Steelworks and press shops move dies, coils and plate between bays where no crane reaches across. They need a battery rail transfer cart: a flat deck on four wheels that carries the load along a two-rail track laid in the floor. One person walks beside it and drives it by radio or by a wired pendant. No cable may trail, and nothing may stand above the deck, since loads are set down from every side.

The air carries scale and dust. Feet beside the cart must be kept from the wheels. The controls must be reachable with a load on the deck, and the batteries must come out without lifting the cart. An emergency stop on the cart must cut the drive and set the brake. The cart must stop by itself at the track's ends. If it fails under load, a forklift truck must be able to push it clear. It is a middle-priced product; about 60 are built a year.

| Item | Target or limit |
|---|---|
| Payload | 10,000 kg on at least 1 m², centred within 200 mm along and 100 mm across |
| Proof load, centred | 12,000 kg |
| Track | gauge 1,200 mm, 18 kg/m rail, head 40 mm wide, floor open 50 mm to each side of the head and 30 mm down, slopes to 0.5 % |
| Speed | 0 to 25 m/min |
| Stop from full speed, loaded | within 0.5 m |
| Running time per charge, level track | 4.8 h |
| Charger at the track | 48 V, 20 A |
| Deck | at least 1,800 x 3,100 mm |
| Whole cart | at most 2,200 x 3,900 mm |
| Deck height above rail | at most 720 mm |
| Clearance above rail, wheels apart | at least 40 mm |
| Empty mass | at most 3,500 kg |

**Design reasoning**

**What the load does to wheels and motor**

I allow 3,200 kg for the cart, so 13,200 kg rolls. Each wheel carries 7.8 kN of cart and 24.5 kN of centred payload. With the load 200 mm off along and 100 mm off across, the worst wheel takes 24.5 x 1.20 x 1.16 + 7.8 = 42 kN. That is the wheel's design load.

With rolling drag taken as 1.5 % of the weight, the pull is 1.9 kN on the level and 2.6 kN on the slope. At 25 m/min the slope needs 1.1 kW at the rails.

**Wheels inside the beams**

A shallow beam on top of open wheels would carry the load, but feet could reach the wheels. I put each pair of wheels inside a closed-sided box beam, 290 mm wide and 590 mm deep, which ends 50 mm above the rail. The beam has 12 mm webs and 15 mm flanges. A centred load bends each beam with 18.6 kN m over a section modulus of 3,550 cm³, which is 5 MPa. So the depth comes from guarding the wheels, not from strength.

The wheels are 300 mm on the tread. With 250 mm the axle would drop 25 mm, and the gear case, which reaches 100 mm below it, would clear the rail by only 25 mm. With 30 mm of the rail head bearing, 42,000 / (300 x 30) = 4.7 N/mm², which suits a hardened and tempered wheel of 42CrMo4. Two flanges stand 60 mm apart over the 40 mm head.

**A deck that opens for the batteries**

The deck is 10 mm S235 plate, 2,000 x 3,500 mm. The payload presses with 98 kPa. Spanning the 950 mm between the beams alone, the plate would reach about 440 MPa and yield. Channels 200 mm deep cross the frame, with short 100 mm stringers between them, so no cell there is much over 300 mm square and the plate stays near 30 MPa.

The middle must open, so a ribbed hatch of 620 x 1,100 mm lies flush on ledges, which are 80 x 10 mm angle along its sides. A ledge spanning 1,200 mm alone would see about 400 MPa. Two brackets to the beam cut its longest span to 520 mm: 36.5 N/mm x 520² / 8 = 1.2 kN m, or 78 MPa. Each bracket stands 125 mm out from the beam and takes about 16 kN: 2.0 kN m, or 125 MPa in its 15 x 80 mm section alone. The ribbed hatch sees about 58 MPa.

At 60 carts a year, laser-cut plate and sawn sections welded in jigs need no costly tooling. The frame's only bent plates are the beams' end flanges, rolled to the 45° knee.

**Wheel units that can be squared**

A welded frame will not hold eight bearing bores in line. Each wheel therefore has its own short axle in two spherical roller bearings, 70 x 125 x 31 mm. Their cast-steel housings bolt up against flat seats. The payload presses housing and seat together, so the bolts only clamp. Shims set the height, and 20 mm holes round M16 bolts leave 2 mm each way for squaring.

At 42 kN the axle bends with 21 kN x 91.5 mm = 1.9 kN m. On the 71 mm left below the driven axle's keyway this gives 55 MPa.

**One motor, and why not a worm**

A motor at each driven wheel would double the brakes and controllers. A single worm reducer is simple, but at an efficiency near 0.7 the cart would draw about 32 A, and the battery would last 4.5 h. Three helical stages, taken at 0.9, need 0.8 kW / (0.9 x 0.83 x 48 V) = 22 A on the level, with the motor at 0.83; starts and controls bring the mean to about 26 A.

The ratio is 72/18 x 80/20 x 66/19 = 55.6. A 1,500 rpm motor then turns the wheels at 27 rpm, or 25.4 m/min. The 1.6 kW motor gives 10.2 N m, which becomes 510 N m at the axle; the slope needs 2.6 kN x 0.15 m = 390 N m. The peak is 1,270 N m. Starting at 0.2 m/s² on the slope takes about 870 N m, with the rotor's inertia counted as a further 3 t.

The shafts lie in one level row, which keeps the iron case 200 mm high. Pinions and gears are case-hardened 16MnCr5. The hollow output sits on a cross shaft, joined to both driven axles by rigid couplings, so the reducer and motor hang on the axle. An arm with a rubber bush takes the reaction, 1,270 / 0.378 = 3.4 kN at peak. Flexible couplings would forgive misalignment but could not carry the drive. The price is that the driven pair must be lined up within 0.3 mm.

**Stopping, and moving a dead cart**

A spring-applied brake of 16 N m on the motor gives 16 x 55.6 = 890 N m at the axle, or 5.9 kN at the rail. Less the slope's pull, 5.3 kN on 16 t is 0.33 m/s² and 0.27 m. Closing the brake adds about 0.04 m.

A knob on the right beam draws a rod that lifts the brake's release lever. It takes 16 / 1.5 = 10.7 turns. A switch keeps the drive dead meanwhile.

**Battery, controls and cables**

26 A for 4.8 h is 125 Ah; at 80 % discharge that asks for 156 Ah. Blocks of 160 Ah by the usual 20-hour rating would give some 15 % less at this current, and last 4.2 h. So I took four 12 V sealed lead-acid blocks of 180 Ah at the five-hour rate; in series they suit the charger. They weigh 260 kg, which this cart can bear, so costlier lithium cells gain little. Each is 522 x 238 mm, and passes between the hatch's side ledges with 9 mm to spare on each side.

Contactor, controller, converter and receiver sit in a sheet-steel drawer under one end, with the stop button, key, meter and charging socket on its front. It slides out 305 mm with the deck loaded. The battery's cables run along the right beam, those of the beacon and end switches along the left; behind the drawer they hang in loops for its travel. A 125 A fuse on the battery's post protects the 16 mm² cable against short circuits and lets the 100 A peak pass. An 80 A fuse in the drawer guards the controller's feed; it must ride through short peaks, which is to be tested. Two inductive switches block travel at the track's ends, each in its own direction. They sense steel plates on the track, which aren't in the model yet; each plate must be longer than the cart's stopping distance there, which depends on the controller's ramp and has to be worked out.

Motor, brake, bearings, seals, slides and switchgear are bought.

**Putting it together and keeping it running**

The frame is welded upside down, and the bearing seats are drilled and tapped in place. After painting, the wheel units bolt in from below and are squared to a wire. The drive follows as one unit, then its coupling bolts and arm pin. The drawer slides in, the cables are laid, and the batteries go down through the hatch and are connected last. The outer bearings are greased through round openings in the beams, the inner ones from below.

To lift the empty cart, four swivel eyes are screwed into M24 bosses in the deck, above the beams; at other times plugs fill the threads. Lugs under the deck's overhang would need slings that lean out by some 45° from a spreader wider than the deck, and plain slings could be cut on the skirt's edge. If only two of the four slings pull, leaning by 45°, each eye takes 15.5 kN upward and 22 kN along its sling, so it must be rated for 2.5 t in every direction. The boss's square neck can't turn in the plates when an eye is screwed in, and its collar bears against the beam's top flange from below. Held at both webs, a 200 mm strip of that flange, less the boss's 50 mm hole, sees about 90 MPa.

**Check against the brief**

- Payload: the members worked above stay below 130 MPa, and the worst wheel carries 42 kN; the whole frame is to be tested. Proof load: to be tested.
- Track: met, with 20 mm of total side play on the rail head. The flanges reach at most 40 mm beside the head and 20 mm down, where the floor is open for 50 and 30 mm.
- Speed: met, 0 to 25.4 m/min, by radio or by the pendant's speed dial. One preset speed would fall short of the range asked, so the pendant has eight cores and poles, three of them for the dial.
- Stopping: about 0.3 m by calculation; to be tested. An empty cart may slide its driven wheels, which grip with some 2.3 kN, but still stops in under 0.2 m.
- Running time: met by calculation. 80 % of 180 Ah is 144 Ah, and 144 Ah / 26 A = 5.5 h, which leaves room for more drag than I guessed; to be tested.
- Charger: its 20 A suits the 30 A socket and 25 A fuse. But it must also put 24 V on the socket's pilot pole, or the charge relay stays open; whether it does has to be asked of the buyer.
- Deck: met, 2,000 x 3,500 mm for the 1,800 x 3,100 mm asked. Hatch, screws and plugs end flush or lower, so nothing stands above it.
- Whole cart: met, 2,000 x 3,520 mm within 2,200 x 3,900 mm. The stop button stands 20 mm beyond the deck's end, where it can be knocked.
- Emergency stop: missed. To press the button, one must step in front of the cart. A stop button on each long side, sunk into the skirt where it can be seen, must replace it. The conduits to the drawer are full, so a way for the new leads through both beams and into the sliding drawer has to be worked out, and a dust-tight housing behind each button.
- Height: met, 650 mm of the 720 mm allowed. Clearance: met, 50 mm at beams and gear case, with 40 mm asked.
- Mass: about 3,170 kg by estimate; to be weighed.
- Wheel guard, stop chain, end switches and brake release for pushing: provided; to be tested. There is no towing eye.
- Scale and dust: not shown. The bearings have seals and the drawer a lid gasket, but the hatch's M16 eye hole lies open over the batteries and needs a plug. Dust protection for motor and brake has still to be specified.
- Price: not costed; that must be done for 60 carts a year before release.

Two weak spots remain. The drawer's rear stays behind the end plate when open; slides that open 450 mm, with longer cable loops, must bring it out. Each millimetre of misalignment adds an estimated 34 MPa to the joined axle, so the 0.3 mm allowed adds 10 MPa.

The model below still lacks the stop buttons on the long sides, the steel plates on the track, the hatch's plug and the longer slides. I hold its release until they are in.

design.py (build123d, millimetres) builds the pieces and their assembly, and ends with product, the parts list, where each made piece names the folder of its shop programs. Its other words: bodies: what moves as one, the first standing still; joins: how the copies of a body hold; joints: a tree, each at 0 in the pose drawn; holds_by: the pair that keeps a setting, or hand, or load; stops: copies that meet at the end of a range; couples: gears, screws, belts and cables; followers: pushed along until they touch; rolls: how it runs on the floor; cables: drawn only; order: each copy with the way it comes from, and how far; show: about six seconds of the product at work; along: threaded on before the wire is fixed; pushed: stays until it is moved on; carries: the load of its use; yearly: how many are made in a year; spec: the ratings, loads, sizes and flows of such a product; drives: what moves each axis; tools: tool points with their payload; tolerances: datums, sizes and fits that matter, by piece. Part 1 of 4:

FILE: design.py
"""Battery rail transfer cart, 10 t: welded frame, four flanged wheels, axle-hung helical reducer, control drawer."""
import math

from build123d import *


SIDES = (-1, 1)
UP, DOWN, RIGHT, LEFT, BACK, FRONT = (0, 0, 1), (0, 0, -1), (1, 0, 0), (-1, 0, 0), (0, 1, 0), (0, -1, 0)
STANDING = (Align.CENTER, Align.CENTER, Align.MIN)
HANGING = (Align.CENTER, Align.CENTER, Align.MAX)
PITCH = {3: 0.5, 4: 0.7, 5: 0.8, 6: 1, 8: 1.25, 10: 1.5, 12: 1.75, 16: 2}  # ISO 261 coarse threads
TAP_DRILL = {3: 2.5, 4: 3.3, 5: 4.2, 6: 5, 8: 6.8, 10: 8.5, 12: 10.2, 16: 14}
CLEAR = {3: 3.4, 4: 4.5, 5: 5.5, 6: 6.6, 8: 9, 10: 11, 12: 14.5}  # ISO 273 clearance holes

# Track and wheels: 18 kg/m rail; the cart stands on the tips of its flanges, so the rail top is at FLANGE_H
GAUGE, RAIL_HEAD = 1200, 40
WHEEL_D, FLANGE_H, WHEEL_W, TREAD_W, FLANGE_ANGLE, TREAD_ROOT_R = 300, 20, 100, 60, 12, 5
RIM_BORE, WHEEL_WEB, WHEEL_HUB_D, WHEEL_HUB_L, WHEEL_BORE, WEB_SLOPE, WEB_R = 240, 40, 140, 104, 80, 6, 8
FLANGE_D = WHEEL_D + 2 * FLANGE_H
TRACK_X = (GAUGE + RAIL_HEAD) / 2
AXLE_Y, AXLE_Z = 1010, FLANGE_D / 2

# Deck
DECK_W, DECK_L, DECK_T = 2000, 3500, 10
DECK_Z = AXLE_Z + 500
UNDER = DECK_Z - DECK_T
HATCH_W, HATCH_L, HATCH_R, HATCH_GAP, HATCH_EYE = 620, 1100, 10, 2, 16
HATCH_SCREW_X, HATCH_SCREW_Y = 288, 525
HATCH_SCREWS = [(i * HATCH_SCREW_X, j * HATCH_SCREW_Y) for i in SIDES for j in SIDES]
LEDGE_W, LEDGE_T, LEDGE_X = 80, 10, 350  # the side ledges are angles, with their backs at LEDGE_X
LEDGE_HOLES, END_LEDGE_L = [(LEDGE_X - HATCH_SCREW_X, 0, s * HATCH_SCREW_Y) for s in SIDES], 2 * (LEDGE_X - LEDGE_W)
END_LEDGE_W = 65  # narrower than the side ledges, so that the battery tray can pass
LEDGE_BRACKET_T = 15  # from each side ledge to the beam, in line with its middle diaphragms
RIB_H, RIB_T, RIB_L, RIB_PITCH, RIBS = 60, 10, 520, 220, 4  # under the hatch
SKIRT_T, SKIRT_H, OVERHANG = 8, 160, 15
SKIRT_X = DECK_W / 2 - OVERHANG - SKIRT_T  # its inner face
END_T, END_H, END_FOOT_X = 10, 390, 780
NOTCH_TOP_X, NOTCH_FOOT_X, NOTCH_BELOW = 365, 445, 260
END_Y = DECK_L / 2 - OVERHANG - END_T  # its inner face

# Side beams
BEAM_W, BEAM_H, WEB_T, BEAM_KNEE_Y, BEAM_RISE, BEAM_R = 290, 590, 12, 1500, 45, 200
BEAM_INSIDE = BEAM_W - 2 * WEB_T
BEAM_IN_X, BEAM_OUT_X, BEAM_Z = TRACK_X - BEAM_W / 2, TRACK_X + BEAM_W / 2, UNDER - BEAM_H
BEAM_FLANGE_T, WELD_LAND = 15, 10
WELL, DIAPHRAGM_T, SNIPE, MID_DIAPHRAGM_Y = 450, 10, 20, 260
DIAPHRAGM_H = BEAM_H - WELD_LAND - 2 * BEAM_FLANGE_T
DIAPHRAGM_YS = [s * y for s in SIDES for y in (MID_DIAPHRAGM_Y, AXLE_Y - (WELL + DIAPHRAGM_T) / 2, AXLE_Y + (WELL + DIAPHRAGM_T) / 2)]
END_FLANGE_FLAT = BEAM_KNEE_Y - BEAM_R * math.tan(math.radians(BEAM_RISE / 2)) - AXLE_Y - WELL / 2
END_FLANGE_R, END_FLANGE_SLOPE = BEAM_R - WELD_LAND - BEAM_FLANGE_T, 240  # inside radius, straight length up the slope
AXLE_NOTCH_W = 140
COLLAR_D, COLLAR_WALL, COLLAR_PROUD = 100, 5, 12
DOUBLER_W, DOUBLER_H, DOUBLER_T = 280, 330, 12
# bosses for M24 lifting eyes, in the deck above the beams
LIFT_Y, LIFT_D, LIFT_PITCH, LIFT_CORE, LIFT_TAP, LIFT_NECK, LIFT_NECK_R, LIFT_COLLAR_D, LIFT_COLLAR_T, LIFT_PLUG_L = 1300, 24, 3, 21, 40, 50, 10, 70, 20, 20
LIFTS = [(s * TRACK_X, e * LIFT_Y) for s in SIDES for e in SIDES]
SEAT_T, SEAT_W, SHIM_T = 24, 76, 2  # a shim pack of 0.5 to 4 under each seat sets the wheel's height
GUSSET_T, GUSSET_ROOT, GUSSET_TIP, GUSSET_PITCH, GUSSETS = 8, 240, 140, 480, 7
GUSSET_YS = [(k - GUSSETS // 2) * GUSSET_PITCH for k in range(GUSSETS)]

# Cross members and fittings under the deck
CROSS_H, CROSS_W, CROSS_T, CROSS_FIRST_Y, CROSS_PITCH = 200, 75, 8, 600, 375
CROSS_YS = [CROSS_FIRST_Y + k * CROSS_PITCH for k in range(3)]  # their backs; the flanges point to the cart's ends
CROSS_Z = UNDER - CROSS_H
STRINGER_H, STRINGER_W, STRINGER_T, STRINGER_X = 100, 50, 6, 160
STRINGER_L = CROSS_PITCH - CROSS_W
BAR_W, BAR_T = 50, 30  # hangers and battery bearers
HANGER_X, HANGER_Z, HANGER_TAP = 410, 210, 24
HANGER_YS = (-END_Y + BAR_T / 2, -CROSS_YS[2] + BAR_T / 2)
CONDUIT, CONDUIT_WALL, CONDUIT_R, CONDUIT_Z = 40, 4, 6, 410
POWER_D, SIGNAL_D, WIRE_D = 9, 6, 2.5  # cables
GRIP_T, GRIP_IN, GRIP_FIT, GRIP_SQUEEZE = 6, 5, 1, 0.5  # rubber grips in every conduit's mouth
LANES = ((-7, -5), (7, -5), (0, 8))  # where cables lie in a conduit
SHORT_CONDUIT, LONG_CONDUIT = (-760, -420), (-250, 1450)  # from y, to y
CONDUIT_X = BEAM_IN_X - CONDUIT / 2
DUCT_XS, DUCT_L, DUCT_Z = (-275, 130, 235), 120, CROSS_Z - CONDUIT / 2  # signal, motor and battery cables, behind the drawer
LOOP_DEPTH = 135  # each cable hangs this far below its gland
PIPE_D, PIPE_WALL, PIPE_L, PIPE_Y, PIPE_Z = 25, 4, BEAM_W + 20, 1560, 570  # beacon cable through the beam
BRACKET_T = 6
BEACON_X, BEACON_Y, BEACON_Z, BEACON_D, BEACON_H, BEACON_BASE_H = -870, 1640, 500, 100, 165, 50
BEACON_PCD, BEACON_EAR_T, BEACON_BRACKET_W, BEACON_LEAD_HOLE = 120, 5, 150, 20
BEACON_SCREWS = [(BEACON_PCD / 2 * math.cos(math.radians(a)), BEACON_PCD / 2 * math.sin(math.radians(a))) for a in (0, 120, 240)]
# the limit switches are sure to sense at 17.8, and are set 10 over the plates at the track's ends; each has 3 diameters free of metal round its head
LIMIT_Y, LIMIT_Z, LIMIT_OFFSETS, LIMIT_BRACKET, LIMIT_D, LIMIT_L, LIMIT_HEAD = -330, 125, (70, 190), (230, 70), 30, 90, 15

# The right side, under the deck's overhang: battery isolator, pendant socket and the brake's release knob
PANEL_X, SIDE_PANEL_W, SIDE_PANEL_H, SERVICE_Z = 930, 280, 290, 435  # the panel's outer face; its edge lies on the middle gusset
ISOLATOR_Y, PENDANT_Y, THROUGH_Z = -120, -225, 530  # a conduit crosses the beam behind the isolator
THROUGH = [TRACK_X + s * (SHORT_CONDUIT[1] - SHORT_CONDUIT[0]) / 2 for s in SIDES]
ISOLATOR_D, ISOLATOR_L, ISOLATOR_FLANGE, ISOLATOR_SCREW, ISOLATOR_POST_H = 68, 50, 90, 36, 12
ISOLATOR_POSTS, ISOLATOR_SCREWS = [(s * 18, -8) for s in SIDES], [(i * ISOLATOR_SCREW, j * ISOLATOR_SCREW) for i in SIDES for j in SIDES]
PENDANT_D = 16
LEVER_AT, LEVER_D, LEVER_L, RELEASE_R, RELEASE_STROKE = 37, 8, 150, 135, 16  # the eye takes hold of the brake's lever RELEASE_R above its pivots
EYE_W, EYE_T, EYE_D, EYE_BACK, EYE_TAP, JAM_NUT_T, RELEASE_ROD_L = 30, 15, 16, 15, 13, 5, 370
KNOB_D, KNOB_H, KNOB_WASHER_T = 63, 26, 2

# Wheel units; along the axle, sizes count from the wheel's middle
WHEEL_BEARING = (70, 125, 31)  # ISO 15 spherical roller bearing 22214: bore, outside, width
WHEEL_BEARING_AT, FLOAT, END_PLAY = 76, 2, 0.2
WHEEL_BEARING_END = WHEEL_BEARING_AT + WHEEL_BEARING[2]
HOUSING_SEAL, AXLE_SEAL = (90, 110, 12), (60, 80, 8)  # DIN 3760
HOUSING_FROM, HOUSING_TO, HOUSING_R, HOUSING_H, HOUSING_LIP, SEAL_SEAT_AT = 57, 113, 88, 95, 96, 61.5
FOOT_L, FOOT_T, FOOT_FILLET, FOOT_BOLT_AT, FOOT_BOLTS, FOOT_SPOT_D, FOOT_SPOT = 360, 28, 10, 86, (-156, -116, 116, 156), 34, 3
FOOT_TAP, FOOT_HOLE, FOOT_WASHER_T, DRAFT, CAST_STOCK = 16, 20, 3, 1, 3  # the holes let each housing move 2 either way, to square the wheel
SEAT_HOLES = [(x, HOUSING_FROM + SEAT_W / 2 - FOOT_BOLT_AT) for x in FOOT_BOLTS]
COVER_D, COVER_T, COVER_BOSS_D, COVER_BORE, COVER_PCD, COVER_TAP = 168, 10, 124, 112, 148, 18
BLIND_COVER_TO, THROUGH_COVER_TO, COVER_SEAL_TO, COVER_LIP, NIPPLE_R = 130, 135, 132, 64, 50
COVER_BOLTS = [(i * COVER_PCD / 2 * math.cos(math.radians(45)), j * COVER_PCD / 2 * math.sin(math.radians(45))) for i in SIDES for j in SIDES]
LOCKNUT_D, LOCKNUT_T, LOCKNUT_PITCH, AXLE_END, THREAD_RELIEF = 92, 12, 2, 121, 4  # DIN 981 KM14, M70 x 2
WHEEL_FIT, THIRD_FIT, COUPLING_FIT, GEAR_FIT, BEARING_FIT, BUSH_FIT = 0.06, 0.06, 0.05, 0.04, 0.02, 0.09  # interference
SLIDE_FIT, HOLLOW_FIT = 0.03, 0.07  # play; pressing the third gear on closes the hollow shaft by 0.03
COUPLING_BORE, COUPLING_HUB_D, COUPLING_HUB_L, COUPLING_D, COUPLING_FLANGE_T, COUPLING_PCD, FITTED_D = 55, 82, 80, 150, 14, 128, 9
CROSS_SHAFT_L, CROSS_SHAFT_D, CROSS_SHAFT_BODY_D, SHAFT_GAP = 640, 60, 68, 5
COUPLING_X = (CROSS_SHAFT_L + SHAFT_GAP) / 2
AXLE_TIP = TRACK_X - COUPLING_X - SHAFT_GAP / 2
# DIN 6885 A keys: width, height, length, depth in the shaft, depth in the hub
WHEEL_KEY, COUPLING_KEY, OUTPUT_KEY = (22, 14, 90, 9, 5.4), (16, 10, 63, 6, 4.3), (18, 11, 140, 7, 4.4)
THIRD_KEY, SECOND_KEY, FIRST_KEY, MOTOR_KEY = (25, 14, 45, 9, 5.4), (10, 8, 25, 5, 3.3), (8, 7, 18, 4, 3.3), (6, 6, 22, 3.5, 2.8)
ARMATURE_KEY = (8, 7, 40, 4, 3.3)

# Reducer; its own frame: z along the shafts from the joint face, x from the axle toward the motor
REDUCER_X = -130
HELIX, PRESSURE_ANGLE, BACKLASH, PINION_OVER = 12, 20, 0.08, 2
# module, pinion's teeth, gear's teeth, the gear's faces, the pinion's hand
FIRST, SECOND, THIRD = (1.5, 18, 72, (39, 61), 1), (1.5, 20, 80, (0, 30), -1), (2.5, 19, 66, (-60, -10), 1)


def pitch_r(module, teeth):
    return module * teeth / math.cos(math.radians(HELIX)) / 2


def centres(stage):
    return pitch_r(stage[0], stage[1] + stage[2])


THIRD_AT = centres(THIRD)
SECOND_AT = THIRD_AT + centres(SECOND)
INPUT_AT = SECOND_AT + centres(FIRST)
RATIO = math.prod(stage[2] / stage[1] for stage in (FIRST, SECOND, THIRD))
FIRST_BORE, SECOND_BORE, THIRD_BORE = 24, 35, 90
# DIN 471 circlips keep the second and third gears at their shoulders; groove: diameter, width, land behind it; ring: thickness, back, lugs, plier holes, gap
SECOND_GROOVE, SECOND_CLIP = (33, 1.6, 3), (1.5, 3.9, 5.6, 2.5, 5)
THIRD_GROOVE, THIRD_CLIP = (86.5, 3.15, 5.3), (3, 8.2, 8.8, 3.5, 9.8)
BEARING_6016, BEARING_NJ206, BEARING_6204 = (80, 125, 22), (30, 62, 16), (20, 47, 14)  # ISO 15
OUTPUT_SEAL, INPUT_SEAL = (80, 100, 10), (20, 35, 7)  # DIN 3760
BEARINGS_AT, SEAT_PLAY_Z, SEAT_RELIEF = 68, 0.15, 2
BEARING_SHIM_T, SHIM_BORES = 1, {125: 112, 62: 52, 47: 39}  # a pack of 0.2 to 2 behind each bearing in the cover, picked for 0.1 to 0.3 of end play
SMALL_SUPPORT, MIDDLE_SUPPORT = (20, 28, 2), (30, 42, 2.5)  # DIN 988 support washers, where a shoulder is too low for its bearing
INPUT_BODY, SECOND_BODY, THIRD_BODY, HOLLOW_BODY, EDGE_BREAK = 23.5, 26.5, (39, 34), (94, 88), 0.2  # the shafts' shoulders, whose edges are only broken
HOLLOW_HALF, HOLLOW_PLAY = 110, 0.4
CASE_R, CASE_WAIST_R, CASE_NOSE_R, CASE_BLEND, CASE_WALL, CASE_DEPTH, CASE_FLOOR, CASE_PAD_Z, CASE_FILLET = 97, 77, 68, 20, 6.5, 84, 10, 104, 4
CASE_FLANGE, CASE_FLANGE_HALF, CASE_FLANGE_T, CASE_FLANGE_R = (-124, 348), 100, 14, 36  # its lower edge stays 50 above the rail
RIDGE_R, RIDGE_W, RIDGE_HEAD, CASE_ROOT_R = 72, 76, 52, 2.5
OUTPUT_BOSS_R, PAD_R, PLUG_BOSS_R = 70, 58.5, 9
OUTPUT_SEAL_AT, OUTPUT_LIP, INPUT_SEAL_AT, INPUT_LIP = 91, 86, 85, 24
CASE_SCREWS = [(-112, 0), (336, 0), *[(x, s * y) for x, y in ((-62, 88), (74, 88), (155, 86), (236, 83), (318, 74)) for s in SIDES]]
CASE_SPOT_D, CASE_SPOT, DOWELS, DOWEL_D, DOWEL_L = 15, 2, ((-102, 50), (278, -83)), 8, 24
# drain, level, breather; y downward. The oil stands at the middle of the roller bearings' lowest rollers, and the first gear dips 33
PLUGS, PLUG_D, PLUG_PITCH, PLUG_L, PLUG_TAP = ((0, 78.5), (150, 19), (150, -50)), 10, 1, 8, 12
SEALING_RING = (10.2, 14, 1)  # DIN 7603 A 10 x 14, copper, under the collar of each plug
PAD_PCD, PAD_TAP, REGISTER_D, REGISTER_DEPTH = 100, 18, 80, 4
PAD_SCREWS = [(i * PAD_PCD / 2 * math.cos(math.radians(45)), j * PAD_PCD / 2 * math.sin(math.radians(45))) for i in SIDES for j in SIDES]
ARM_T, ARM_L, ARM_ROOT_R, ARM_EYE_R, BUSH_D, BUSH_L, PIN_D, PIN_L = 20, 124, 66, 34, 45, 36, 20, 80
CHEEK_T, CHEEK_W, CHEEK_GAP, CHEEK_HOLE = 15, 60, 39, 20.25
PIN_Y, ARM_X = -AXLE_Y + INPUT_AT + ARM_L, REDUCER_X - CASE_PAD_Z - ARM_T / 2

# Motor and brake
MOTOR_SQUARE, MOTOR_CORNER_R, MOTOR_PLATE_T, PLATE_SINK_D, PLATE_SINK, MOTOR_FLANGE_T = 190, 18, 22, 17, 15, 15
MOTOR_SCREW, MOTOR_SPIGOT, MOTOR_SHAFT = 76, (180, 4), (28, 60)  # IEC 60072 flange FF215, cut square, and its shaft end
MOTOR_RECESS_D, MOTOR_RECESS = MOTOR_SPIGOT[0] + 0.1, 4.5  # 180 F8; the jaw coupling takes 0.2 out of line
LANTERN_D, LANTERN_BORE, LANTERN_L, LANTERN_SPIGOT = 122, 64, 88, 3.5
JAW_D, JAW_HUB_L, JAW_GAP, JAW_H, JAW_ANGLE, INPUT_STUB = 55, 30, 18, 16, 36, 19  # jaw coupling, size 24
SET_SCREW_D, SET_SCREW_L, SET_SCREW_Z = 5, 10, -20  # each jaw hub is locked along its shaft by a set screw on the key
MOTOR_SCREWS = [(i * MOTOR_SCREW, j * MOTOR_SCREW) for i in SIDES for j in SIDES]
MOTOR_D, MOTOR_L, MOTOR_POSTS, MOTOR_POST_H, ARMATURE_D = 180, 310, (170, 215), 118, 116
MOTOR_AT = CASE_PAD_Z + LANTERN_L + MOTOR_PLATE_T
INPUT_END = MOTOR_AT - MOTOR_SHAFT[1] - JAW_GAP
MOTOR_WATTS, MOTOR_RPM, MOTOR_PEAK, EFFICIENCY = 1600, 1500, 2.5, 0.9
BRAKE_D, BRAKE_L, BRAKE_PCD, BRAKE_BORE = 128, 58, 112, 20
LEVER_X, LEVER_Y, RELEASE_Z = REDUCER_X + MOTOR_AT + MOTOR_L + LEVER_AT, INPUT_AT - AXLE_Y, AXLE_Z + RELEASE_R
EYE_REACH = BEAM_IN_X - RELEASE_STROKE - JAM_NUT_T - LEVER_X  # its jam nut meets the web when the brake is off

# Battery
BATTERY_L, BATTERY_W, BATTERY_H, BATTERY_POST_H, BATTERY_POST_X, BATTERY_STEP = 522, 238, 232, 8, 205, 2  # a block's case lies BATTERY_STEP inside its lid
DIVIDER, DIVIDER_R = (440, 50, 10), 5  # rubber between the blocks and at the stops; the end ones are picked 6 to 12 thick, to leave no slack
BATTERY_PITCH = BATTERY_W - 2 * BATTERY_STEP + DIVIDER[2]
BATTERY_YS = [(k - 1.5) * BATTERY_PITCH for k in range(4)]
TRAY_W, TRAY_L, TRAY_H, TRAY_T, TRAY_R, TRAY_Z, BEARER_Y = 535, 1060, 60, 4, 4, 290, 512
TRAY_BOLT_X, ROD_X, ROD_L, ROD_IN, CLAMP_L = 205, 110, 320, 25, 1054
FOAM_T, FOAM_SET = 6, 4  # battery pads and lid gasket: as cut, as squeezed
CLAMP_HOLES = [(0, CONDUIT / 2, CLAMP_L / 2 + s * BEARER_Y) for s in SIDES]
FUSE_REACH, FUSE_H = 34, 18  # the terminal fuse on the battery's plus
STOP_LEG, STOP_T, STOP_L = 35, 5, 470
DIVIDER_YS = [(k - 2) * BATTERY_PITCH for k in range(5)]
STOP_Y = DIVIDER_YS[-1] + DIVIDER[2] / 2
TRAY_PATH = [(-TRAY_W / 2, TRAY_H), (-TRAY_W / 2, 0), (TRAY_W / 2, 0), (TRAY_W / 2, TRAY_H)]
BEARER_HOLES = [s * x for s in SIDES for x in (TRAY_BOLT_X, ROD_X)]
TRAY_HOLES, TRAY_HOLE_D = [(x, s * BEARER_Y) for x in BEARER_HOLES for s in SIDES], 12
STOP_HOLES = [(BEARER_Y - STOP_Y, 0, x) for x in BEARER_HOLES]
BATTERY_Z = TRAY_Z + TRAY_T
CLAMP_Z = BATTERY_Z + BATTERY_H + FOAM_SET

# Control drawer; its own frame stands under the middle of its floor
BOX_W, BOX_H, BOX_Z, LID_LIP = 720, 215, 165, 20
BOX_L, SHEET, BEND_R, LID_GAP, RIM_W = 450, 2, 2, 2, 32
GASKET_W, GASKET_FRONT_W, KEEPER, KEEPER_T, KEEPER_L, KEEPER_LAP = 12, 22, 20, 3, 700, 8  # the lid's rear edge hooks under the keeper
BOX_Y = -DECK_L / 2 + BOX_L / 2
SHELL_X, SHELL_Y, SHELL_H = BOX_W / 2 - 2 * SHEET - LID_GAP, BOX_L / 2 - SHEET - LID_GAP, BOX_H - SHEET - FOAM_SET
KEEPER_EDGE = SHELL_Y + KEEPER_T - KEEPER
PANEL_Z, PANEL_HOLE, METER_HOLE, METER_D, STOP_D, BEZEL_D = 103, 22.5, 52.5, 68, 50, 32
START_X, METER_X, STOP_X, KEY_X, CHARGE_X = -250, -110, 0, 125, 235
LID_SCREWS = [(x, 15 - SHELL_Y) for x in (-300, 0, 300)]
SLIDE_H, SLIDE_T, SLIDE_L, SLIDE_Z = 76, 19, 406, 232
SLIDE_TRAVEL, SLIDE_SCREWS, CARRIER, CARRIER_T = 305, (-140, 0, 140), 50, 5
SLIDE_Y, CARRIER_X, CARRIER_L = sum(HANGER_YS) / 2, SHELL_X + SHEET + SLIDE_T, HANGER_YS[1] - HANGER_YS[0] + BAR_T

# Inside the drawer
PLATE_W, PLATE_L, PLATE_T, PLATE_Y, PLATE_LEG = 650, 320, 5, 25, 15
PLATE_Z = SHEET + PLATE_LEG + PLATE_T
PLATE_LEGS = [(i * 314, PLATE_Y + j * 140) for i in SIDES for j in SIDES]
POST_H, POST_D, POST_TAP, FOOT_PLATE_T = 56, 16, 13, 5  # M8 power terminals, and the feet of the bought units
LUG_REACH, LUG_PALM, LUG_TUBE, WASHER_T = 23.5, 2, 7.5, 2
POWER_Z, SIGNAL_Z, ANTENNA_X, ANTENNA_HOLE = PLATE_Z + POST_H + LUG_TUBE / 2, 110, 0, 10
# where each unit stands, its foot, its screws, its power terminals
UNITS = {
    "Charge relay": ((290, 100), (50, 76), ((0, -31), (0, 31)), ()),
    "Fuse holder": ((270, -60), (44, 124), ((0, -54), (0, 54)), ((0, 32), (0, -32))),
    "Contactor": ((170, -62), (100, 100), ((-42, 20), (42, 20)), ((20, -30), (-20, -30))),
    "Controller": ((130, 85), (190, 140), ((-86, -61), (86, -61), (-86, 61), (86, 61)), ((-60, -42), (70, 42), (25, 42), (-20, 42))),
    "Fuse block": ((5, -60), (90, 50), ((-38, 0), (38, 0)), ()),
    "Converter": ((-30, 95), (80, 140), ((0, -63), (0, 63)), ()),
    "Receiver": ((-200, 125), (170, 90), ((-78, 0), (78, 0)), ()),
}
UNIT_SCREWS = [(x + u, y + v) for (x, y), _, screws, _ in UNITS.values() for u, v in screws]
POWER_GLANDS = (270, 200, 155, 110)  # battery plus, battery minus, motor, motor
SIGNAL_GLANDS = (60, -245, -200, -290, 235)  # brake, two limit switches, beacon, pendant
BOARD_AT, BOARD_W, BOARD_L, BOARD_T, BOARD_LEG, BOARD_R = (-165, -40), 220, 100, 1.6, 10, 3
BOARD_HOLES = [(x, j * 44) for x in (-104, 0, 104) for j in SIDES]
BOARD_POSTS = [(BOARD_AT[0] + x, BOARD_AT[1] + y) for x, y in BOARD_HOLES]
BOARD_PLUGS = {"brake": (-86, 38), "beacon": (-64, 38), "limit 1": (-44, 38), "limit 2": (-20, 38), "receiver": (27, 38), "pendant": (64, 38), "supply": (89, 38),
               "start": (-84, -38), "stop chain": (-62, -38), "key": (-30, -38), "contactor": (24, -38), "controller": (66, -38)}
CLINCH_HOLE = 6.4


# ---------------------------------------------------------------- shared features


def half_section(points):
    """A turned outline, given as (diameter, z)."""
    with BuildSketch(Plane.XZ) as outline:
        Polygon(*[(d / 2, z) for d, z in points], align=None)
    return outline.sketch


def stepped(start, steps, lead=1):
    """A shaft's outline from its steps (diameter, z where it ends), with a chamfer on every outer corner."""
    points, before, z = [], 0, start
    for (d, end), (after, _) in zip(steps, [*steps[1:], (0, 0)]):
        edge = EDGE_BREAK if d in (INPUT_BODY, SECOND_BODY, *THIRD_BODY, *HOLLOW_BODY) else lead
        rise, fall = ((d - other) / 2 if d - other <= 1.5 * edge else min(edge, (d - other) / 4) for other in (before, after))
        points += [(d - 2 * rise, z), (d, z + rise)] if rise > 0.1 else [(d, z)]
        points += [(d, end - fall), (d - 2 * fall, end)] if fall > 0.1 else [(d, end)]
        before, z = d, end
    return [point for point, last in zip(points, [(0, 0), *points]) if math.dist(point, last) > 1e-6]


def tapped_hole(d, depth):
    """A blind tapped hole below z = 0, drilled three pitches past its thread."""
    core, floor = TAP_DRILL[d], -depth - 3 * PITCH[d]
    with BuildPart() as hole:
        revolve(half_section([(0, 0), (d, 0), (d, -depth), (core, -depth), (core, floor), (0, floor - 0.3 * core)]), Axis.Z)
    return hole.part


def key_seat(key, d, z):
    """Where a key lies on a shaft along z: on its +x side."""
    return Plane((d / 2 - key[3], 0, z), x_dir=UP, z_dir=RIGHT)


def shaft_keyway(key, d, z):
    with BuildPart() as slot:
        with BuildSketch(key_seat(key, d, z)):
            SlotOverall(key[2], key[0])
        extrude(amount=key[1])
    return slot.part


def hub_keyway(key, bore):
    with BuildSketch() as slot:
        Rectangle(bore / 2 + key[4], key[0], align=(Align.MIN, Align.CENTER))
    return slot.sketch


def folded_section(path, t, r):
    """Sheet of thickness t folded at right angles; path runs anticlockwise along its outside."""
    ways = [(Vector(b) - Vector(a)).normalized() for a, b in zip(path, path[1:])]
    inward = [Vector(-way.Y, way.X) * t for way in ways]
    shifts = [inward[0], *(a + b for a, b in zip(inward, inward[1:])), inward[-1]]
    inner = [Vector(p) + shift for p, shift in zip(path, shifts)]
    with BuildSketch() as section:
        with BuildLine():
            FilletPolyline(*path, radius=r + t)
            FilletPolyline(*inner, radius=r)
            Line(path[0], inner[0])
            Line(path[-1], inner[-1])
        make_face()
    return section.sketch


def channel(back, flange, wall, length):
    """Its back lies in y = 0, its flanges point to +y."""
    with BuildPart() as bar:
        with BuildSketch():
            Rectangle(back, flange, align=(Align.CENTER, Align.MIN))
            with Locations((0, wall)):
                Rectangle(back - 2 * wall, flange, align=(Align.CENTER, Align.MIN), mode=Mode.SUBTRACT)
        extrude(amount=length / 2, both=True)
    return bar.part


def angle(leg, wall, length):
    """Its corner lies on the z axis, its legs along +x and +y."""
    with BuildPart() as bar:
        with BuildSketch():
            Rectangle(leg, wall, align=Align.MIN)
            Rectangle(wall, leg, align=Align.MIN)
        extrude(amount=length / 2, both=True)
    return bar.part


def square_tube(length):
    with BuildPart() as tube:
        with BuildSketch():
            RectangleRounded(CONDUIT, CONDUIT, CONDUIT_R)
            RectangleRounded(CONDUIT - 2 * CONDUIT_WALL, CONDUIT - 2 * CONDUIT_WALL, CONDUIT_R - CONDUIT_WALL, mode=Mode.SUBTRACT)
        extrude(amount=length)
    return tube.part


# ---------------------------------------------------------------- welded frame


def make_deck():
    with BuildPart() as deck:
        with BuildSketch():
            RectangleRounded(DECK_L, DECK_W, 2)
            RectangleRounded(HATCH_L + 2 * HATCH_GAP, HATCH_W + 2 * HATCH_GAP, HATCH_R + HATCH_GAP, mode=Mode.SUBTRACT)
            with Locations(*[(y, x) for x, y in LIFTS]):
                RectangleRounded(LIFT_NECK + 0.2, LIFT_NECK + 0.2, LIFT_NECK_R, mode=Mode.SUBTRACT)
        extrude(amount=DECK_T)
    return deck.part


def make_hatch():
    with BuildPart() as hatch:
        with BuildSketch():
            RectangleRounded(HATCH_W, HATCH_L, HATCH_R)
        extrude(amount=DECK_T)
        with Locations(*[(x, y, DECK_T) for x, y in HATCH_SCREWS]):
            CounterSinkHole(CLEAR[10] / 2, 2.24 * 10 / 2, counter_sink_angle=90)  # ISO 10642 M10
        Hole(HATCH_EYE / 2)  # M16, for a lifting eye
    return hatch.part


def make_hatch_rib():
    with BuildPart() as rib:
        Box(RIB_L, RIB_T, RIB_H)
    return rib.part


def make_side_ledge():
    with BuildPart() as ledge:
        add(angle(LEDGE_W, LEDGE_T, 2 * CROSS_FIRST_Y))
        with Locations(*[Plane(at, z_dir=FRONT) for at in LEDGE_HOLES]):
            Hole(10 / 2, LEDGE_T)  # M10
    return ledge.part


def make_end_ledge():
    with BuildPart() as ledge:
        Box(END_LEDGE_W, END_LEDGE_L, LEDGE_T)
    return ledge.part


def make_ledge_bracket():
    with BuildPart() as bracket:
        Box(BEAM_IN_X - LEDGE_X, LEDGE_BRACKET_T, LEDGE_W)
    return bracket.part


def make_skirt():
    with BuildPart() as skirt:
        with BuildSketch():
            Rectangle(DECK_L, SKIRT_H, align=(Align.CENTER, Align.MAX))
        extrude(amount=SKIRT_T)
    return skirt.part


def make_end_plate():
    half = [(SKIRT_X, 0), (SKIRT_X, -SKIRT_H), (END_FOOT_X, -END_H), (NOTCH_FOOT_X, -END_H), (NOTCH_TOP_X, -NOTCH_BELOW)]
    with BuildPart() as plate:
        with BuildSketch() as outline:
            Polygon(*[(-x, y) for x, y in half], *half[::-1], align=None)
            fillet([v for v in outline.vertices() if v.Y < -SKIRT_H - 1], 5)
        extrude(amount=END_T)
    return plate.part


def web_outline(side):
    """The side of a beam, hanging from y = 0; the left one takes the beacon's pipe, the right one a conduit and the brake's release rod."""
    end_depth = BEAM_H - (END_Y - BEAM_KNEE_Y) * math.tan(math.radians(BEAM_RISE))
    half = [(END_Y, 0), (END_Y, -end_depth), (BEAM_KNEE_Y, -BEAM_H)]
    with BuildSketch() as outline:
        Polygon(*[(-x, y) for x, y in half], *half[::-1], align=None)
        fillet(outline.vertices().group_by(Axis.Y)[0], BEAM_R)
        if side < 0:
            with Locations((PIPE_Y, PIPE_Z - UNDER)):
                Circle(PIPE_D / 2 + 0.1, mode=Mode.SUBTRACT)
        else:
            with Locations((ISOLATOR_Y, THROUGH_Z - UNDER)):
                RectangleRounded(CONDUIT + 0.2, CONDUIT + 0.2, CONDUIT_R, mode=Mode.SUBTRACT)
            with Locations((LEVER_Y, RELEASE_Z - UNDER)):
                Circle(CLEAR[10] / 2, mode=Mode.SUBTRACT)
    return outline.sketch


def outer_web(side):
    with BuildPart() as web:
        extrude(web_outline(side), WEB_T)
        with Locations(*[(s * AXLE_Y, AXLE_Z - UNDER) for s in SIDES]):
            Hole(COLLAR_D / 2 - COLLAR_WALL)
    return web.part


def inner_web(side):
    with BuildPart() as web:
        extrude(web_outline(side), WEB_T)
        with BuildSketch():
            with Locations(*[(s * AXLE_Y, -BEAM_H) for s in SIDES]):
                SlotCenterToCenter(2 * (AXLE_Z - BEAM_Z), AXLE_NOTCH_W, rotation=90)  # the axles come up through these
        extrude(amount=WEB_T, mode=Mode.SUBTRACT)
    return web.part


def make_outer_web():
    return outer_web(-1)


def make_inner_web():
    return inner_web(-1)


def make_right_outer_web():
    return outer_web(1)


def make_right_inner_web():
    return inner_web(1)


def make_top_flange():
    with BuildPart() as flange:
        Box(2 * END_Y, BEAM_INSIDE, BEAM_FLANGE_T, align=STANDING)
        with BuildSketch():
            with Locations(*[(s * LIFT_Y, 0) for s in SIDES]):
                RectangleRounded(LIFT_NECK + 0.2, LIFT_NECK + 0.2, LIFT_NECK_R)
        extrude(amount=BEAM_FLANGE_T, mode=Mode.SUBTRACT)
    return flange.part


def make_bottom_flange():
    with BuildPart() as flange:
        Box(2 * AXLE_Y - WELL, BEAM_INSIDE, BEAM_FLANGE_T, align=STANDING)
    return flange.part


def make_end_flange():
    with BuildPart() as flange:
        Box(END_FLANGE_FLAT, BEAM_INSIDE, BEAM_FLANGE_T, align=(Align.MIN, Align.CENTER, Align.MIN))
        roll = Axis((END_FLANGE_FLAT, 0, BEAM_FLANGE_T + END_FLANGE_R), FRONT)
        edge = flange.faces().sort_by(Axis.X)[-1]
        revolve(edge, roll, BEAM_RISE)
        extrude(edge.rotate(roll, BEAM_RISE), END_FLANGE_SLOPE)
    return flange.part


def make_diaphragm():
    with BuildPart() as plate:
        with BuildSketch() as outline:
            Rectangle(BEAM_INSIDE, DIAPHRAGM_H)
            chamfer(outline.vertices(), SNIPE)  # clears the long seams, and vents the box
        extrude(amount=DIAPHRAGM_T)
    return plate.part


def make_doubler():
    with BuildPart() as plate:
        with BuildSketch():
            with Locations((0, BEAM_Z - AXLE_Z)):
                Rectangle(DOUBLER_W, DOUBLER_H, align=(Align.CENTER, Align.MIN))
            Circle(COLLAR_D / 2 - COLLAR_WALL, mode=Mode.SUBTRACT)
        extrude(amount=DOUBLER_T)
    return plate.part


def make_collar():
    with BuildPart() as collar:
        Cylinder(COLLAR_D / 2, COLLAR_PROUD, align=STANDING)
        Hole(COLLAR_D / 2 - COLLAR_WALL)
    return collar.part


def make_lifting_boss():
    """Its top, at z = 0, is flush with the deck; its collar bears under the beam's top flange."""
    collar = -DECK_T - BEAM_FLANGE_T
    with BuildPart() as boss:
        with BuildSketch():
            RectangleRounded(LIFT_NECK, LIFT_NECK, LIFT_NECK_R)
        extrude(amount=collar)
        with Locations((0, 0, collar)):
            Cylinder(LIFT_COLLAR_D / 2, LIFT_COLLAR_T, align=HANGING)
        Hole(LIFT_CORE / 2)
        Hole(LIFT_D / 2, LIFT_TAP)  # M24
    return boss.part


def make_bearing_seat():
    """The shim and the housing's foot lie on its milled +z face; the wheel is at +y."""
    with BuildPart() as seat:
        Box(WELL, SEAT_W, SEAT_T, align=STANDING)
        with Locations(*SEAT_HOLES):
            Hole(FOOT_TAP / 2)  # M16
    return seat.part


def make_foot_shim():
    """A pack of leaves 0.3 to 2 thick, drawn as one"""
    with BuildPart() as shim:
        with BuildSketch():
            RectangleRounded(FOOT_L, HOUSING_TO - HOUSING_FROM - 2, 3)
            with Locations(*[(x, 0) for x in FOOT_BOLTS]):
                Circle(FOOT_HOLE / 2, mode=Mode.SUBTRACT)
        extrude(amount=SHIM_T)
    return shim.part


def make_gusset():
    reach = SKIRT_X - BEAM_OUT_X
    with BuildPart() as gusset:
        with BuildSketch() as outline:
            Polygon((0, 0), (0, -GUSSET_ROOT), (reach, -GUSSET_TIP), (reach, 0), align=None)
            chamfer(outline.vertices().group_by(Axis.Y)[-1], SNIPE)
        extrude(amount=GUSSET_T)
    return gusset.part


def make_cross_member():
    return channel(CROSS_H, CROSS_W, CROSS_T, 2 * BEAM_IN_X)


def make_stringer():
    return channel(STRINGER_H, STRINGER_W, STRINGER_T, STRINGER_L)


def make_hanger():
    with BuildPart() as hanger:
        Box(BAR_W, BAR_T, UNDER - HANGER_Z, align=HANGING)
        add(tapped_hole(10, HANGER_TAP), mode=Mode.SUBTRACT)
    return hanger.part


def make_bearer():
    with BuildPart() as bearer:
        Box(2 * BEAM_IN_X, BAR_W, BAR_T)
        with Locations(*[(x, 0) for x in BEARER_HOLES]):
            Hole(10 / 2)  # M10
    return bearer.part


def make_cheek():
    with BuildPart() as cheek:
        with BuildSketch():
            Circle(CHEEK_W / 2)
            Rectangle(CHEEK_W, CROSS_Z - AXLE_Z, align=(Align.CENTER, Align.MIN))
        extrude(amount=CHEEK_T)
        Hole(CHEEK_HOLE / 2)
    return cheek.part


def make_short_conduit():
    return square_tube(SHORT_CONDUIT[1] - SHORT_CONDUIT[0])


def make_long_conduit():
    return square_tube(LONG_CONDUIT[1] - LONG_CONDUIT[0])


def make_cable_duct():
    return square_tube(DUCT_L)


def make_cable_pipe():
    with BuildPart() as pipe:
        Cylinder(PIPE_D / 2, PIPE_L)
        Hole(PIPE_D / 2 - PIPE_WALL)
    return pipe.part


def cable_grip(cables):
    """A rubber plug that is tight in the conduit and round each cable."""
    with BuildPart() as grip:
        with BuildSketch():
            size = CONDUIT - 2 * CONDUIT_WALL + GRIP_FIT
            RectangleRounded(size, size, CONDUIT_R - CONDUIT_WALL + GRIP_FIT / 2)
            for lane, d in zip(LANES, cables):
                with Locations(lane):
                    Circle((d - GRIP_SQUEEZE) / 2, mode=Mode.SUBTRACT)
        extrude(amount=GRIP_T)
    return grip.part


def make_power_grip():
    return cable_grip((POWER_D, POWER_D, SIGNAL_D))


def make_signal_grip():
    return cable_grip((SIGNAL_D, SIGNAL_D, SIGNAL_D))


def make_pipe_grip():
    with BuildPart() as grip:
        Cylinder((PIPE_D + GRIP_FIT) / 2 - PIPE_WALL, GRIP_T, align=STANDING)
        Hole((SIGNAL_D - GRIP_SQUEEZE) / 2)
    return grip.part


def make_beacon_bracket():
    with BuildPart() as bracket:
        with Locations((-SKIRT_X - BEACON_X, 0)):
            Box(SKIRT_X - BEAM_OUT_X, BEACON_BRACKET_W, BRACKET_T, align=(Align.MIN, Align.CENTER, Align.MIN))
        Hole(BEACON_LEAD_HOLE / 2)
        with Locations(*BEACON_SCREWS):
            Hole(5 / 2)  # M5
    return bracket.part


def make_switch_bracket():
    with BuildPart() as bracket:
        with BuildSketch() as outline:
            Rectangle(*LIMIT_BRACKET, align=(Align.MIN, Align.CENTER))
            fillet(outline.vertices().group_by(Axis.X)[-1], 15)
            with Locations(*[(x, 0) for x in LIMIT_OFFSETS]):
                Circle(LIMIT_D / 2 + 0.25, mode=Mode.SUBTRACT)
        extrude(amount=BRACKET_T)
    return bracket.part


SIDE_PANEL_SCREWS = [(ISOLATOR_Y + u, SERVICE_Z - UNDER + v) for u, v in ISOLATOR_SCREWS]


def make_side_panel():
    """It hangs from y = 0; its x is the cart's y."""
    with BuildPart() as panel:
        with BuildSketch() as outline:
            with Locations((-GUSSET_T / 2, 0)):
                Rectangle(SIDE_PANEL_W, SIDE_PANEL_H, align=Align.MAX)
            fillet(outline.vertices().group_by(Axis.Y)[0], 15)
            for y, d in ((ISOLATOR_Y, ISOLATOR_D + 2), (PENDANT_Y, PENDANT_D + 0.5)):
                with Locations((y, SERVICE_Z - UNDER)):
                    Circle(d / 2, mode=Mode.SUBTRACT)
        extrude(amount=BRACKET_T)
        with Locations(*SIDE_PANEL_SCREWS):
            Hole(5 / 2)  # M5
    return panel.part


def make_release_eye():
    """The brake's lever stands free in its hole, so the drive may rock without lifting the brake."""
    with BuildPart() as eye:
        with Locations((-EYE_BACK, 0)):
            Box(EYE_BACK + EYE_REACH, EYE_W, EYE_T, align=(Align.MIN, Align.CENTER, Align.CENTER))
        Hole(EYE_D / 2)
        with Locations(Plane((EYE_REACH, 0, 0), z_dir=RIGHT)):
            Cylinder(10 / 2, EYE_REACH, align=HANGING, mode=Mode.SUBTRACT)  # M10
    return eye.part


def make_battery_stop():
    """An angle: the leg along x is bolted down with the tray, the leg along y stops the batteries."""
    with BuildPart() as stop:
        add(angle(STOP_LEG, STOP_T, STOP_L))
        with Locations(*[Plane(at, z_dir=BACK) for at in STOP_HOLES]):
            Hole(TRAY_HOLE_D / 2, 2 * STOP_T)
    return stop.part


def make_battery_divider():
    with BuildPart() as divider:
        with BuildSketch():
            RectangleRounded(*DIVIDER[:2], DIVIDER_R)
        extrude(amount=DIVIDER[2])
    return divider.part


def make_battery_tray():
    with BuildPart() as tray:
        extrude(Plane.XZ * folded_section(TRAY_PATH, TRAY_T, TRAY_R), TRAY_L / 2, both=True)
        with Locations(*TRAY_HOLES):
            Hole(TRAY_HOLE_D / 2)
    return tray.part


def make_clamp_bar():
    with BuildPart() as bar:
        add(square_tube(CLAMP_L))
        with Locations(*[Plane(at, z_dir=BACK) for at in CLAMP_HOLES]):
            Hole(TRAY_HOLE_D / 2, CONDUIT)
    return bar.part


def make_battery_pad():
    with BuildPart() as pad:
        with BuildSketch():
            RectangleRounded(CONDUIT - 2 * CONDUIT_R, len(BATTERY_YS) * BATTERY_PITCH, 2)
        extrude(amount=FOAM_T)
    return pad.part


# ---------------------------------------------------------------- wheel units

RELIEF_W, NARROW_RELIEF, RELIEF_DEPTH = 2, 1.3, 0.3  # DIN 509 run-out at each ground shoulder; narrow under a support washer
CENTRE_DEPTH = 6  # 60 degree centre holes
JOURNAL, SHOULDER_D = WHEEL_BEARING[0] + BEARING_FIT, HOUSING_SEAL[0]
AXLE_MIDDLE = [(JOURNAL, -WHEEL_BEARING_AT), (SHOULDER_D, -WHEEL_HUB_L / 2), (WHEEL_BORE + WHEEL_FIT, WHEEL_HUB_L / 2 - 1), (JOURNAL, WHEEL_BEARING_END - THREAD_RELIEF / 2), (WHEEL_BEARING[0], AXLE_END)]
AXLE_THREAD = (WHEEL_BEARING[0], -WHEEL_BEARING_END + THREAD_RELIEF / 2)
AXLE_RELIEFS = [(WHEEL_BEARING[0] - 1.5 * LOCKNUT_PITCH, s * WHEEL_BEARING_END - THREAD_RELIEF / 2, THREAD_RELIEF) for s in SIDES]


def relief(d, z, way, width=RELIEF_W):
    """The groove (diameter, start, width) in a seat of diameter d that runs from its shoulder at z toward way."""
    return d - 2 * RELIEF_DEPTH, z if way > 0 else z - width, width


AXLE_RELIEFS += [relief(WHEEL_BEARING[0], -WHEEL_BEARING_AT, -1), relief(WHEEL_BORE, -WHEEL_HUB_L / 2, 1), relief(WHEEL_BEARING[0], WHEEL_HUB_L / 2 - 1, 1)]
# each shaft: where it starts, its steps, its grooves, its keyways (key, seat diameter, middle)
IDLE_AXLE = (-AXLE_END, [AXLE_THREAD, *AXLE_MIDDLE], AXLE_RELIEFS, [])
DRIVEN_AXLE = (-AXLE_TIP, [(COUPLING_BORE + COUPLING_FIT, COUPLING_HUB_L - AXLE_TIP), (AXLE_SEAL[0], -AXLE_END), AXLE_THREAD, *AXLE_MIDDLE],
               [*AXLE_RELIEFS, relief(COUPLING_BORE, COUPLING_HUB_L - AXLE_TIP, -1), relief(AXLE_SEAL[0], -AXLE_END, -1)],
               [(WHEEL_KEY, WHEEL_BORE, 0), (COUPLING_KEY, COUPLING_BORE, COUPLING_HUB_L / 2 - AXLE_TIP)])
AXLE_SEATS = (JOURNAL, SHOULDER_D, WHEEL_BORE + WHEEL_FIT, AXLE_SEAL[0], COUPLING_BORE + COUPLING_FIT)  # ground
AXLE_THREADS = [(WHEEL_BEARING[0], LOCKNUT_PITCH, s * AXLE_END, s * (WHEEL_BEARING_END + 1)) for s in SIDES]
HUB_SHOULDER = CROSS_SHAFT_L / 2 - COUPLING_HUB_L
CROSS_SHAFT = (-CROSS_SHAFT_L / 2, [(COUPLING_BORE + COUPLING_FIT, -HUB_SHOULDER), (CROSS_SHAFT_D - HOLLOW_FIT, REDUCER_X + HOLLOW_HALF), (CROSS_SHAFT_BODY_D, HUB_SHOULDER), (COUPLING_BORE + COUPLING_FIT, CROSS_SHAFT_L / 2)],
               [*[relief(COUPLING_BORE, s * HUB_SHOULDER, s) for s in SIDES], relief(CROSS_SHAFT_D, REDUCER_X + HOLLOW_HALF, -1)],
               [*[(COUPLING_KEY, COUPLING_BORE, s * (HUB_SHOULDER + COUPLING_HUB_L / 2)) for s in SIDES], (OUTPUT_KEY, CROSS_SHAFT_D, REDUCER_X)])


def shaft(start, steps, grooves, keyways):
    end, mouth = steps[-1][1], 2 * CENTRE_DEPTH * math.tan(math.radians(30))
    with BuildPart() as part:
        revolve(half_section([(0, start + CENTRE_DEPTH), (mouth, start), *stepped(start, steps), (mouth, end), (0, end - CENTRE_DEPTH)]), Axis.Z)
        for d, z, width in grooves:
            revolve(half_section([(d, z), (d + 10, z), (d + 10, z + width), (d, z + width)]), Axis.Z, mode=Mode.SUBTRACT)
        for keyway in keyways:
            add(shaft_keyway(*keyway), mode=Mode.SUBTRACT)
    return part.part


def make_idle_axle():
    return shaft(*IDLE_AXLE)


def make_driven_axle():
    return shaft(*DRIVEN_AXLE)


def make_cross_shaft():
    return shaft(*CROSS_SHAFT)


def wheel_dish(top):
    """The cast recess between hub and rim, from the web up to z = top."""
    lean = (top - WHEEL_WEB / 2) * math.tan(math.radians(WEB_SLOPE))
    with BuildSketch(Plane.XZ) as dish:
        Polygon((WHEEL_HUB_D / 2 + 3, WHEEL_WEB / 2), (RIM_BORE / 2 - 3, WHEEL_WEB / 2), (RIM_BORE / 2 - 3 + lean, top), (WHEEL_HUB_D / 2 + 3 - lean, top), align=None)
        fillet(dish.vertices().group_by(Axis.Y)[0], WEB_R)
    return dish.sketch


TREAD_MOUTH = TREAD_W / 2 + FLANGE_H * math.tan(math.radians(FLANGE_ANGLE))
FLANGE_EDGE = 2


def make_wheel():
    with BuildPart() as wheel:
        Cylinder(FLANGE_D / 2, WHEEL_W)
        chamfer(wheel.edges().filter_by(GeomType.CIRCLE), FLANGE_EDGE)
        Cylinder((WHEEL_HUB_D + RIM_BORE) / 4, WHEEL_HUB_L)
        dish = wheel_dish(WHEEL_HUB_L)
        revolve(dish, Axis.Z, mode=Mode.SUBTRACT)
        revolve(dish.mirror(Plane.XY), Axis.Z, mode=Mode.SUBTRACT)
        with BuildSketch(Plane.XZ) as tread:
            Polygon((WHEEL_D / 2, -TREAD_W / 2), (FLANGE_D / 2, -TREAD_MOUTH), (FLANGE_D / 2, TREAD_MOUTH), (WHEEL_D / 2, TREAD_W / 2), align=None)
            fillet(tread.vertices().group_by(Axis.X)[0], TREAD_ROOT_R)
        revolve(axis=Axis.Z, mode=Mode.SUBTRACT)
        Hole(WHEEL_BORE / 2)
        chamfer([e for e in wheel.edges().filter_by(GeomType.CIRCLE) if abs(e.radius - WHEEL_BORE / 2) < 0.01], 1)
        extrude(hub_keyway(WHEEL_KEY, WHEEL_BORE), WHEEL_HUB_L, both=True, mode=Mode.SUBTRACT)
    return wheel.part


SPACER_BORE, SPACER_L = WHEEL_BEARING[0] + 0.1, WHEEL_BEARING_AT - WHEEL_HUB_L / 2


def make_spacer():
    with BuildPart() as spacer:
        Cylinder(SHOULDER_D / 2, SPACER_L, align=STANDING)
        Hole(SPACER_BORE / 2)
        chamfer(spacer.edges().filter_by(GeomType.CIRCLE), 1)
    return spacer.part


def housing_outline(stock):
    """Barrel and foot of the casting; the foot is on top, at +y."""
    half = [(HOUSING_R, 0), (HOUSING_R, HOUSING_H - FOOT_T), (FOOT_L / 2 + stock, HOUSING_H - FOOT_T), (FOOT_L / 2 + stock, HOUSING_H + stock)]
    with BuildSketch(Plane.XY.offset(HOUSING_FROM)) as outline:
        with BuildLine():
            Polyline(*half, *[(-x, y) for x, y in half[::-1]])
            ThreePointArc((-HOUSING_R, 0), (0, -HOUSING_R), (HOUSING_R, 0))
        make_face()
        fillet([v for v in outline.vertices() if abs(v.X) < HOUSING_R + 1 and v.Y > 1], FOOT_FILLET)
    return outline.sketch


HOUSING_SHOULDER = WHEEL_BEARING_AT - FLOAT

HOUSING_BORE = [(HOUSING_LIP, HOUSING_FROM), (HOUSING_LIP, SEAL_SEAT_AT), (HOUSING_SEAL[1], SEAL_SEAT_AT), (HOUSING_SEAL[1], HOUSING_SHOULDER - 1), (HOUSING_SEAL[1] + 2, HOUSING_SHOULDER),
                (WHEEL_BEARING[1], HOUSING_SHOULDER), (WHEEL_BEARING[1], HOUSING_TO - 1), (WHEEL_BEARING[1] + 2, HOUSING_TO)]


def make_bearing_housing():
    with BuildPart() as housing:
        extrude(housing_outline(CAST_STOCK), HOUSING_TO - HOUSING_FROM, taper=DRAFT)
        with Locations((0, HOUSING_H, 0)):
            Box(FOOT_L, FOOT_L, 2 * HOUSING_TO, align=(Align.CENTER, Align.MAX, Align.MIN), mode=Mode.INTERSECT)  # milled sole and ends
        revolve(half_section([(0, HOUSING_FROM), *HOUSING_BORE, (0, HOUSING_TO)]), Axis.Z, mode=Mode.SUBTRACT)
        with Locations(*[(x, y, HOUSING_TO) for x, y in COVER_BOLTS]):
            add(tapped_hole(8, COVER_TAP), mode=Mode.SUBTRACT)
        with Locations(*[Plane((x, HOUSING_H - FOOT_T + FOOT_SPOT, FOOT_BOLT_AT), z_dir=FRONT) for x in FOOT_BOLTS]):
            Cylinder(FOOT_SPOT_D / 2, 2 * FOOT_FILLET, align=STANDING, mode=Mode.SUBTRACT)
            Hole(FOOT_HOLE / 2, FOOT_T)
    return housing.part


SPIGOT_AT, SPIGOT_D, COVER_FACE = WHEEL_BEARING_END + FLOAT + END_PLAY, WHEEL_BEARING[1] - 0.1, HOUSING_TO + COVER_T
SEAL_SEAT = [(COVER_LIP, THROUGH_COVER_TO), (COVER_LIP, COVER_SEAL_TO), (AXLE_SEAL[1], COVER_SEAL_TO), (AXLE_SEAL[1], COVER_FACE + 0.8), (AXLE_SEAL[1] + 1.6, COVER_FACE)]


def cover_outline(end):
    return stepped(SPIGOT_AT, [(SPIGOT_D, HOUSING_TO), (COVER_D, COVER_FACE), (COVER_BOSS_D, end)], 0.8)


def bearing_cover(end, bore, nipple):
    with BuildPart() as cover:
        revolve(half_section([(COVER_BORE, SPIGOT_AT), *cover_outline(end), *bore, (COVER_BORE, COVER_FACE)]), Axis.Z)
        with Locations(*COVER_BOLTS):
            Hole(CLEAR[8] / 2, 2 * end)
        with Locations(nipple):
            Hole(6 / 2, 2 * end)  # M6, for the grease nipple
    return cover.part


def make_blind_cover():
    return bearing_cover(BLIND_COVER_TO, [(0, BLIND_COVER_TO), (0, COVER_FACE)], (0, 0))


def make_through_cover():
    return bearing_cover(THROUGH_COVER_TO, SEAL_SEAT, (0, -NIPPLE_R))


# ---------------------------------------------------------------- reducer


def twist(module, teeth, hand, length):
    """Degrees by which helical teeth turn over a length."""
    return math.degrees(hand * length * math.tan(math.radians(HELIX)) / pitch_r(module, teeth))


def helical_teeth(module, teeth, z0, z1, hand):
    """An involute wheel from z0 to z1; at z0 a tooth points along +x."""
    r = pitch_r(module, teeth)
    alpha = math.atan(math.tan(math.radians(PRESSURE_ANGLE)) / math.cos(math.radians(HELIX)))
    base, tip, root = r * math.cos(alpha), r + module, r - 1.25 * module

    def half_tooth(radius):
        roll = math.acos(min(base / radius, 1))
        return math.pi / 2 / teeth - BACKLASH / 2 / r + math.tan(alpha) - alpha - math.tan(roll) + roll

    def polar(radius, angle):
        return radius * math.cos(angle), radius * math.sin(angle)

    radii = [root + (tip - root) * k / 5 for k in range(6)]
    edges = []
    for k in range(teeth):
        middle, following = 2 * math.pi * k / teeth, 2 * math.pi * (k + 1) / teeth
        rising = [polar(radius, middle - half_tooth(radius)) for radius in radii]
        falling = [polar(radius, middle + half_tooth(radius)) for radius in radii[::-1]]
        edges += [Edge.make_spline(rising), Edge.make_three_point_arc(rising[-1], polar(tip, middle), falling[0]), Edge.make_spline(falling),
                  Edge.make_three_point_arc(falling[-1], polar(root, (middle + following) / 2), polar(root, following - half_tooth(root)))]
    return Solid.extrude_linear_with_rotation(Face(Wire(edges)).moved(Location((0, 0, z0))), (0, 0, z0), (0, 0, z1 - z0), twist(module, teeth, hand, z1 - z0))


def gear(stage, bore, key):
    module, _, teeth, (z0, z1), hand = stage
    with BuildPart() as wheel:
        add(helical_teeth(module, teeth, z0, z1, -hand))
        revolve(half_section([(0, z0), (bore + 1, z0), (bore, z0 + 0.5), (bore, z1 - 0.5), (bore + 1, z1), (0, z1)]), Axis.Z, mode=Mode.SUBTRACT)
        extrude(hub_keyway(key, bore), BEARINGS_AT, both=True, mode=Mode.SUBTRACT)
    return wheel.part


def make_first_gear():
    return gear(FIRST, FIRST_BORE, FIRST_KEY)


def make_second_gear():
    return gear(SECOND, SECOND_BORE, SECOND_KEY)


def make_third_gear():
    return gear(THIRD, THIRD_BORE, THIRD_KEY)


def pinion_faces(stage):
    return stage[3][0] - PINION_OVER, stage[3][1] + PINION_OVER


def circlip_groove(stage, groove):
    """The groove (diameter, start, width) at the free face of a stage's gear."""
    return groove[0], stage[3][1], groove[1]


def pinion_shaft(layout, stage):
    with BuildPart() as part:
        add(shaft(*layout))
        add(helical_teeth(stage[0], stage[1], *pinion_faces(stage), stage[4]))
    return part.part


SMALL_JOURNAL, LARGE_JOURNAL = (bearing[0] + BEARING_FIT / 2 for bearing in (BEARING_6204, BEARING_6016))  # ball bearings take the lighter fit
MIDDLE_JOURNAL = BEARING_NJ206[0] + BEARING_FIT
SMALL_END, MIDDLE_END, MOTOR_SEAT = BEARINGS_AT + BEARING_6204[2], BEARINGS_AT + BEARING_NJ206[2], INPUT_STUB + BEARING_FIT
SMALL_STEP, MIDDLE_STEP, STUB_AT = BEARINGS_AT - SMALL_SUPPORT[2], BEARINGS_AT - MIDDLE_SUPPORT[2], INPUT_END - JAW_HUB_L
INPUT_SHAFT = (-SMALL_END, [(SMALL_JOURNAL, -SMALL_STEP), (INPUT_BODY, SMALL_STEP), (SMALL_JOURNAL, STUB_AT), (MOTOR_SEAT, INPUT_END)],
               [*[relief(BEARING_6204[0], s * SMALL_STEP, s, NARROW_RELIEF) for s in SIDES], relief(INPUT_STUB, STUB_AT, 1)], [(MOTOR_KEY, INPUT_STUB, INPUT_END - JAW_HUB_L / 2)])
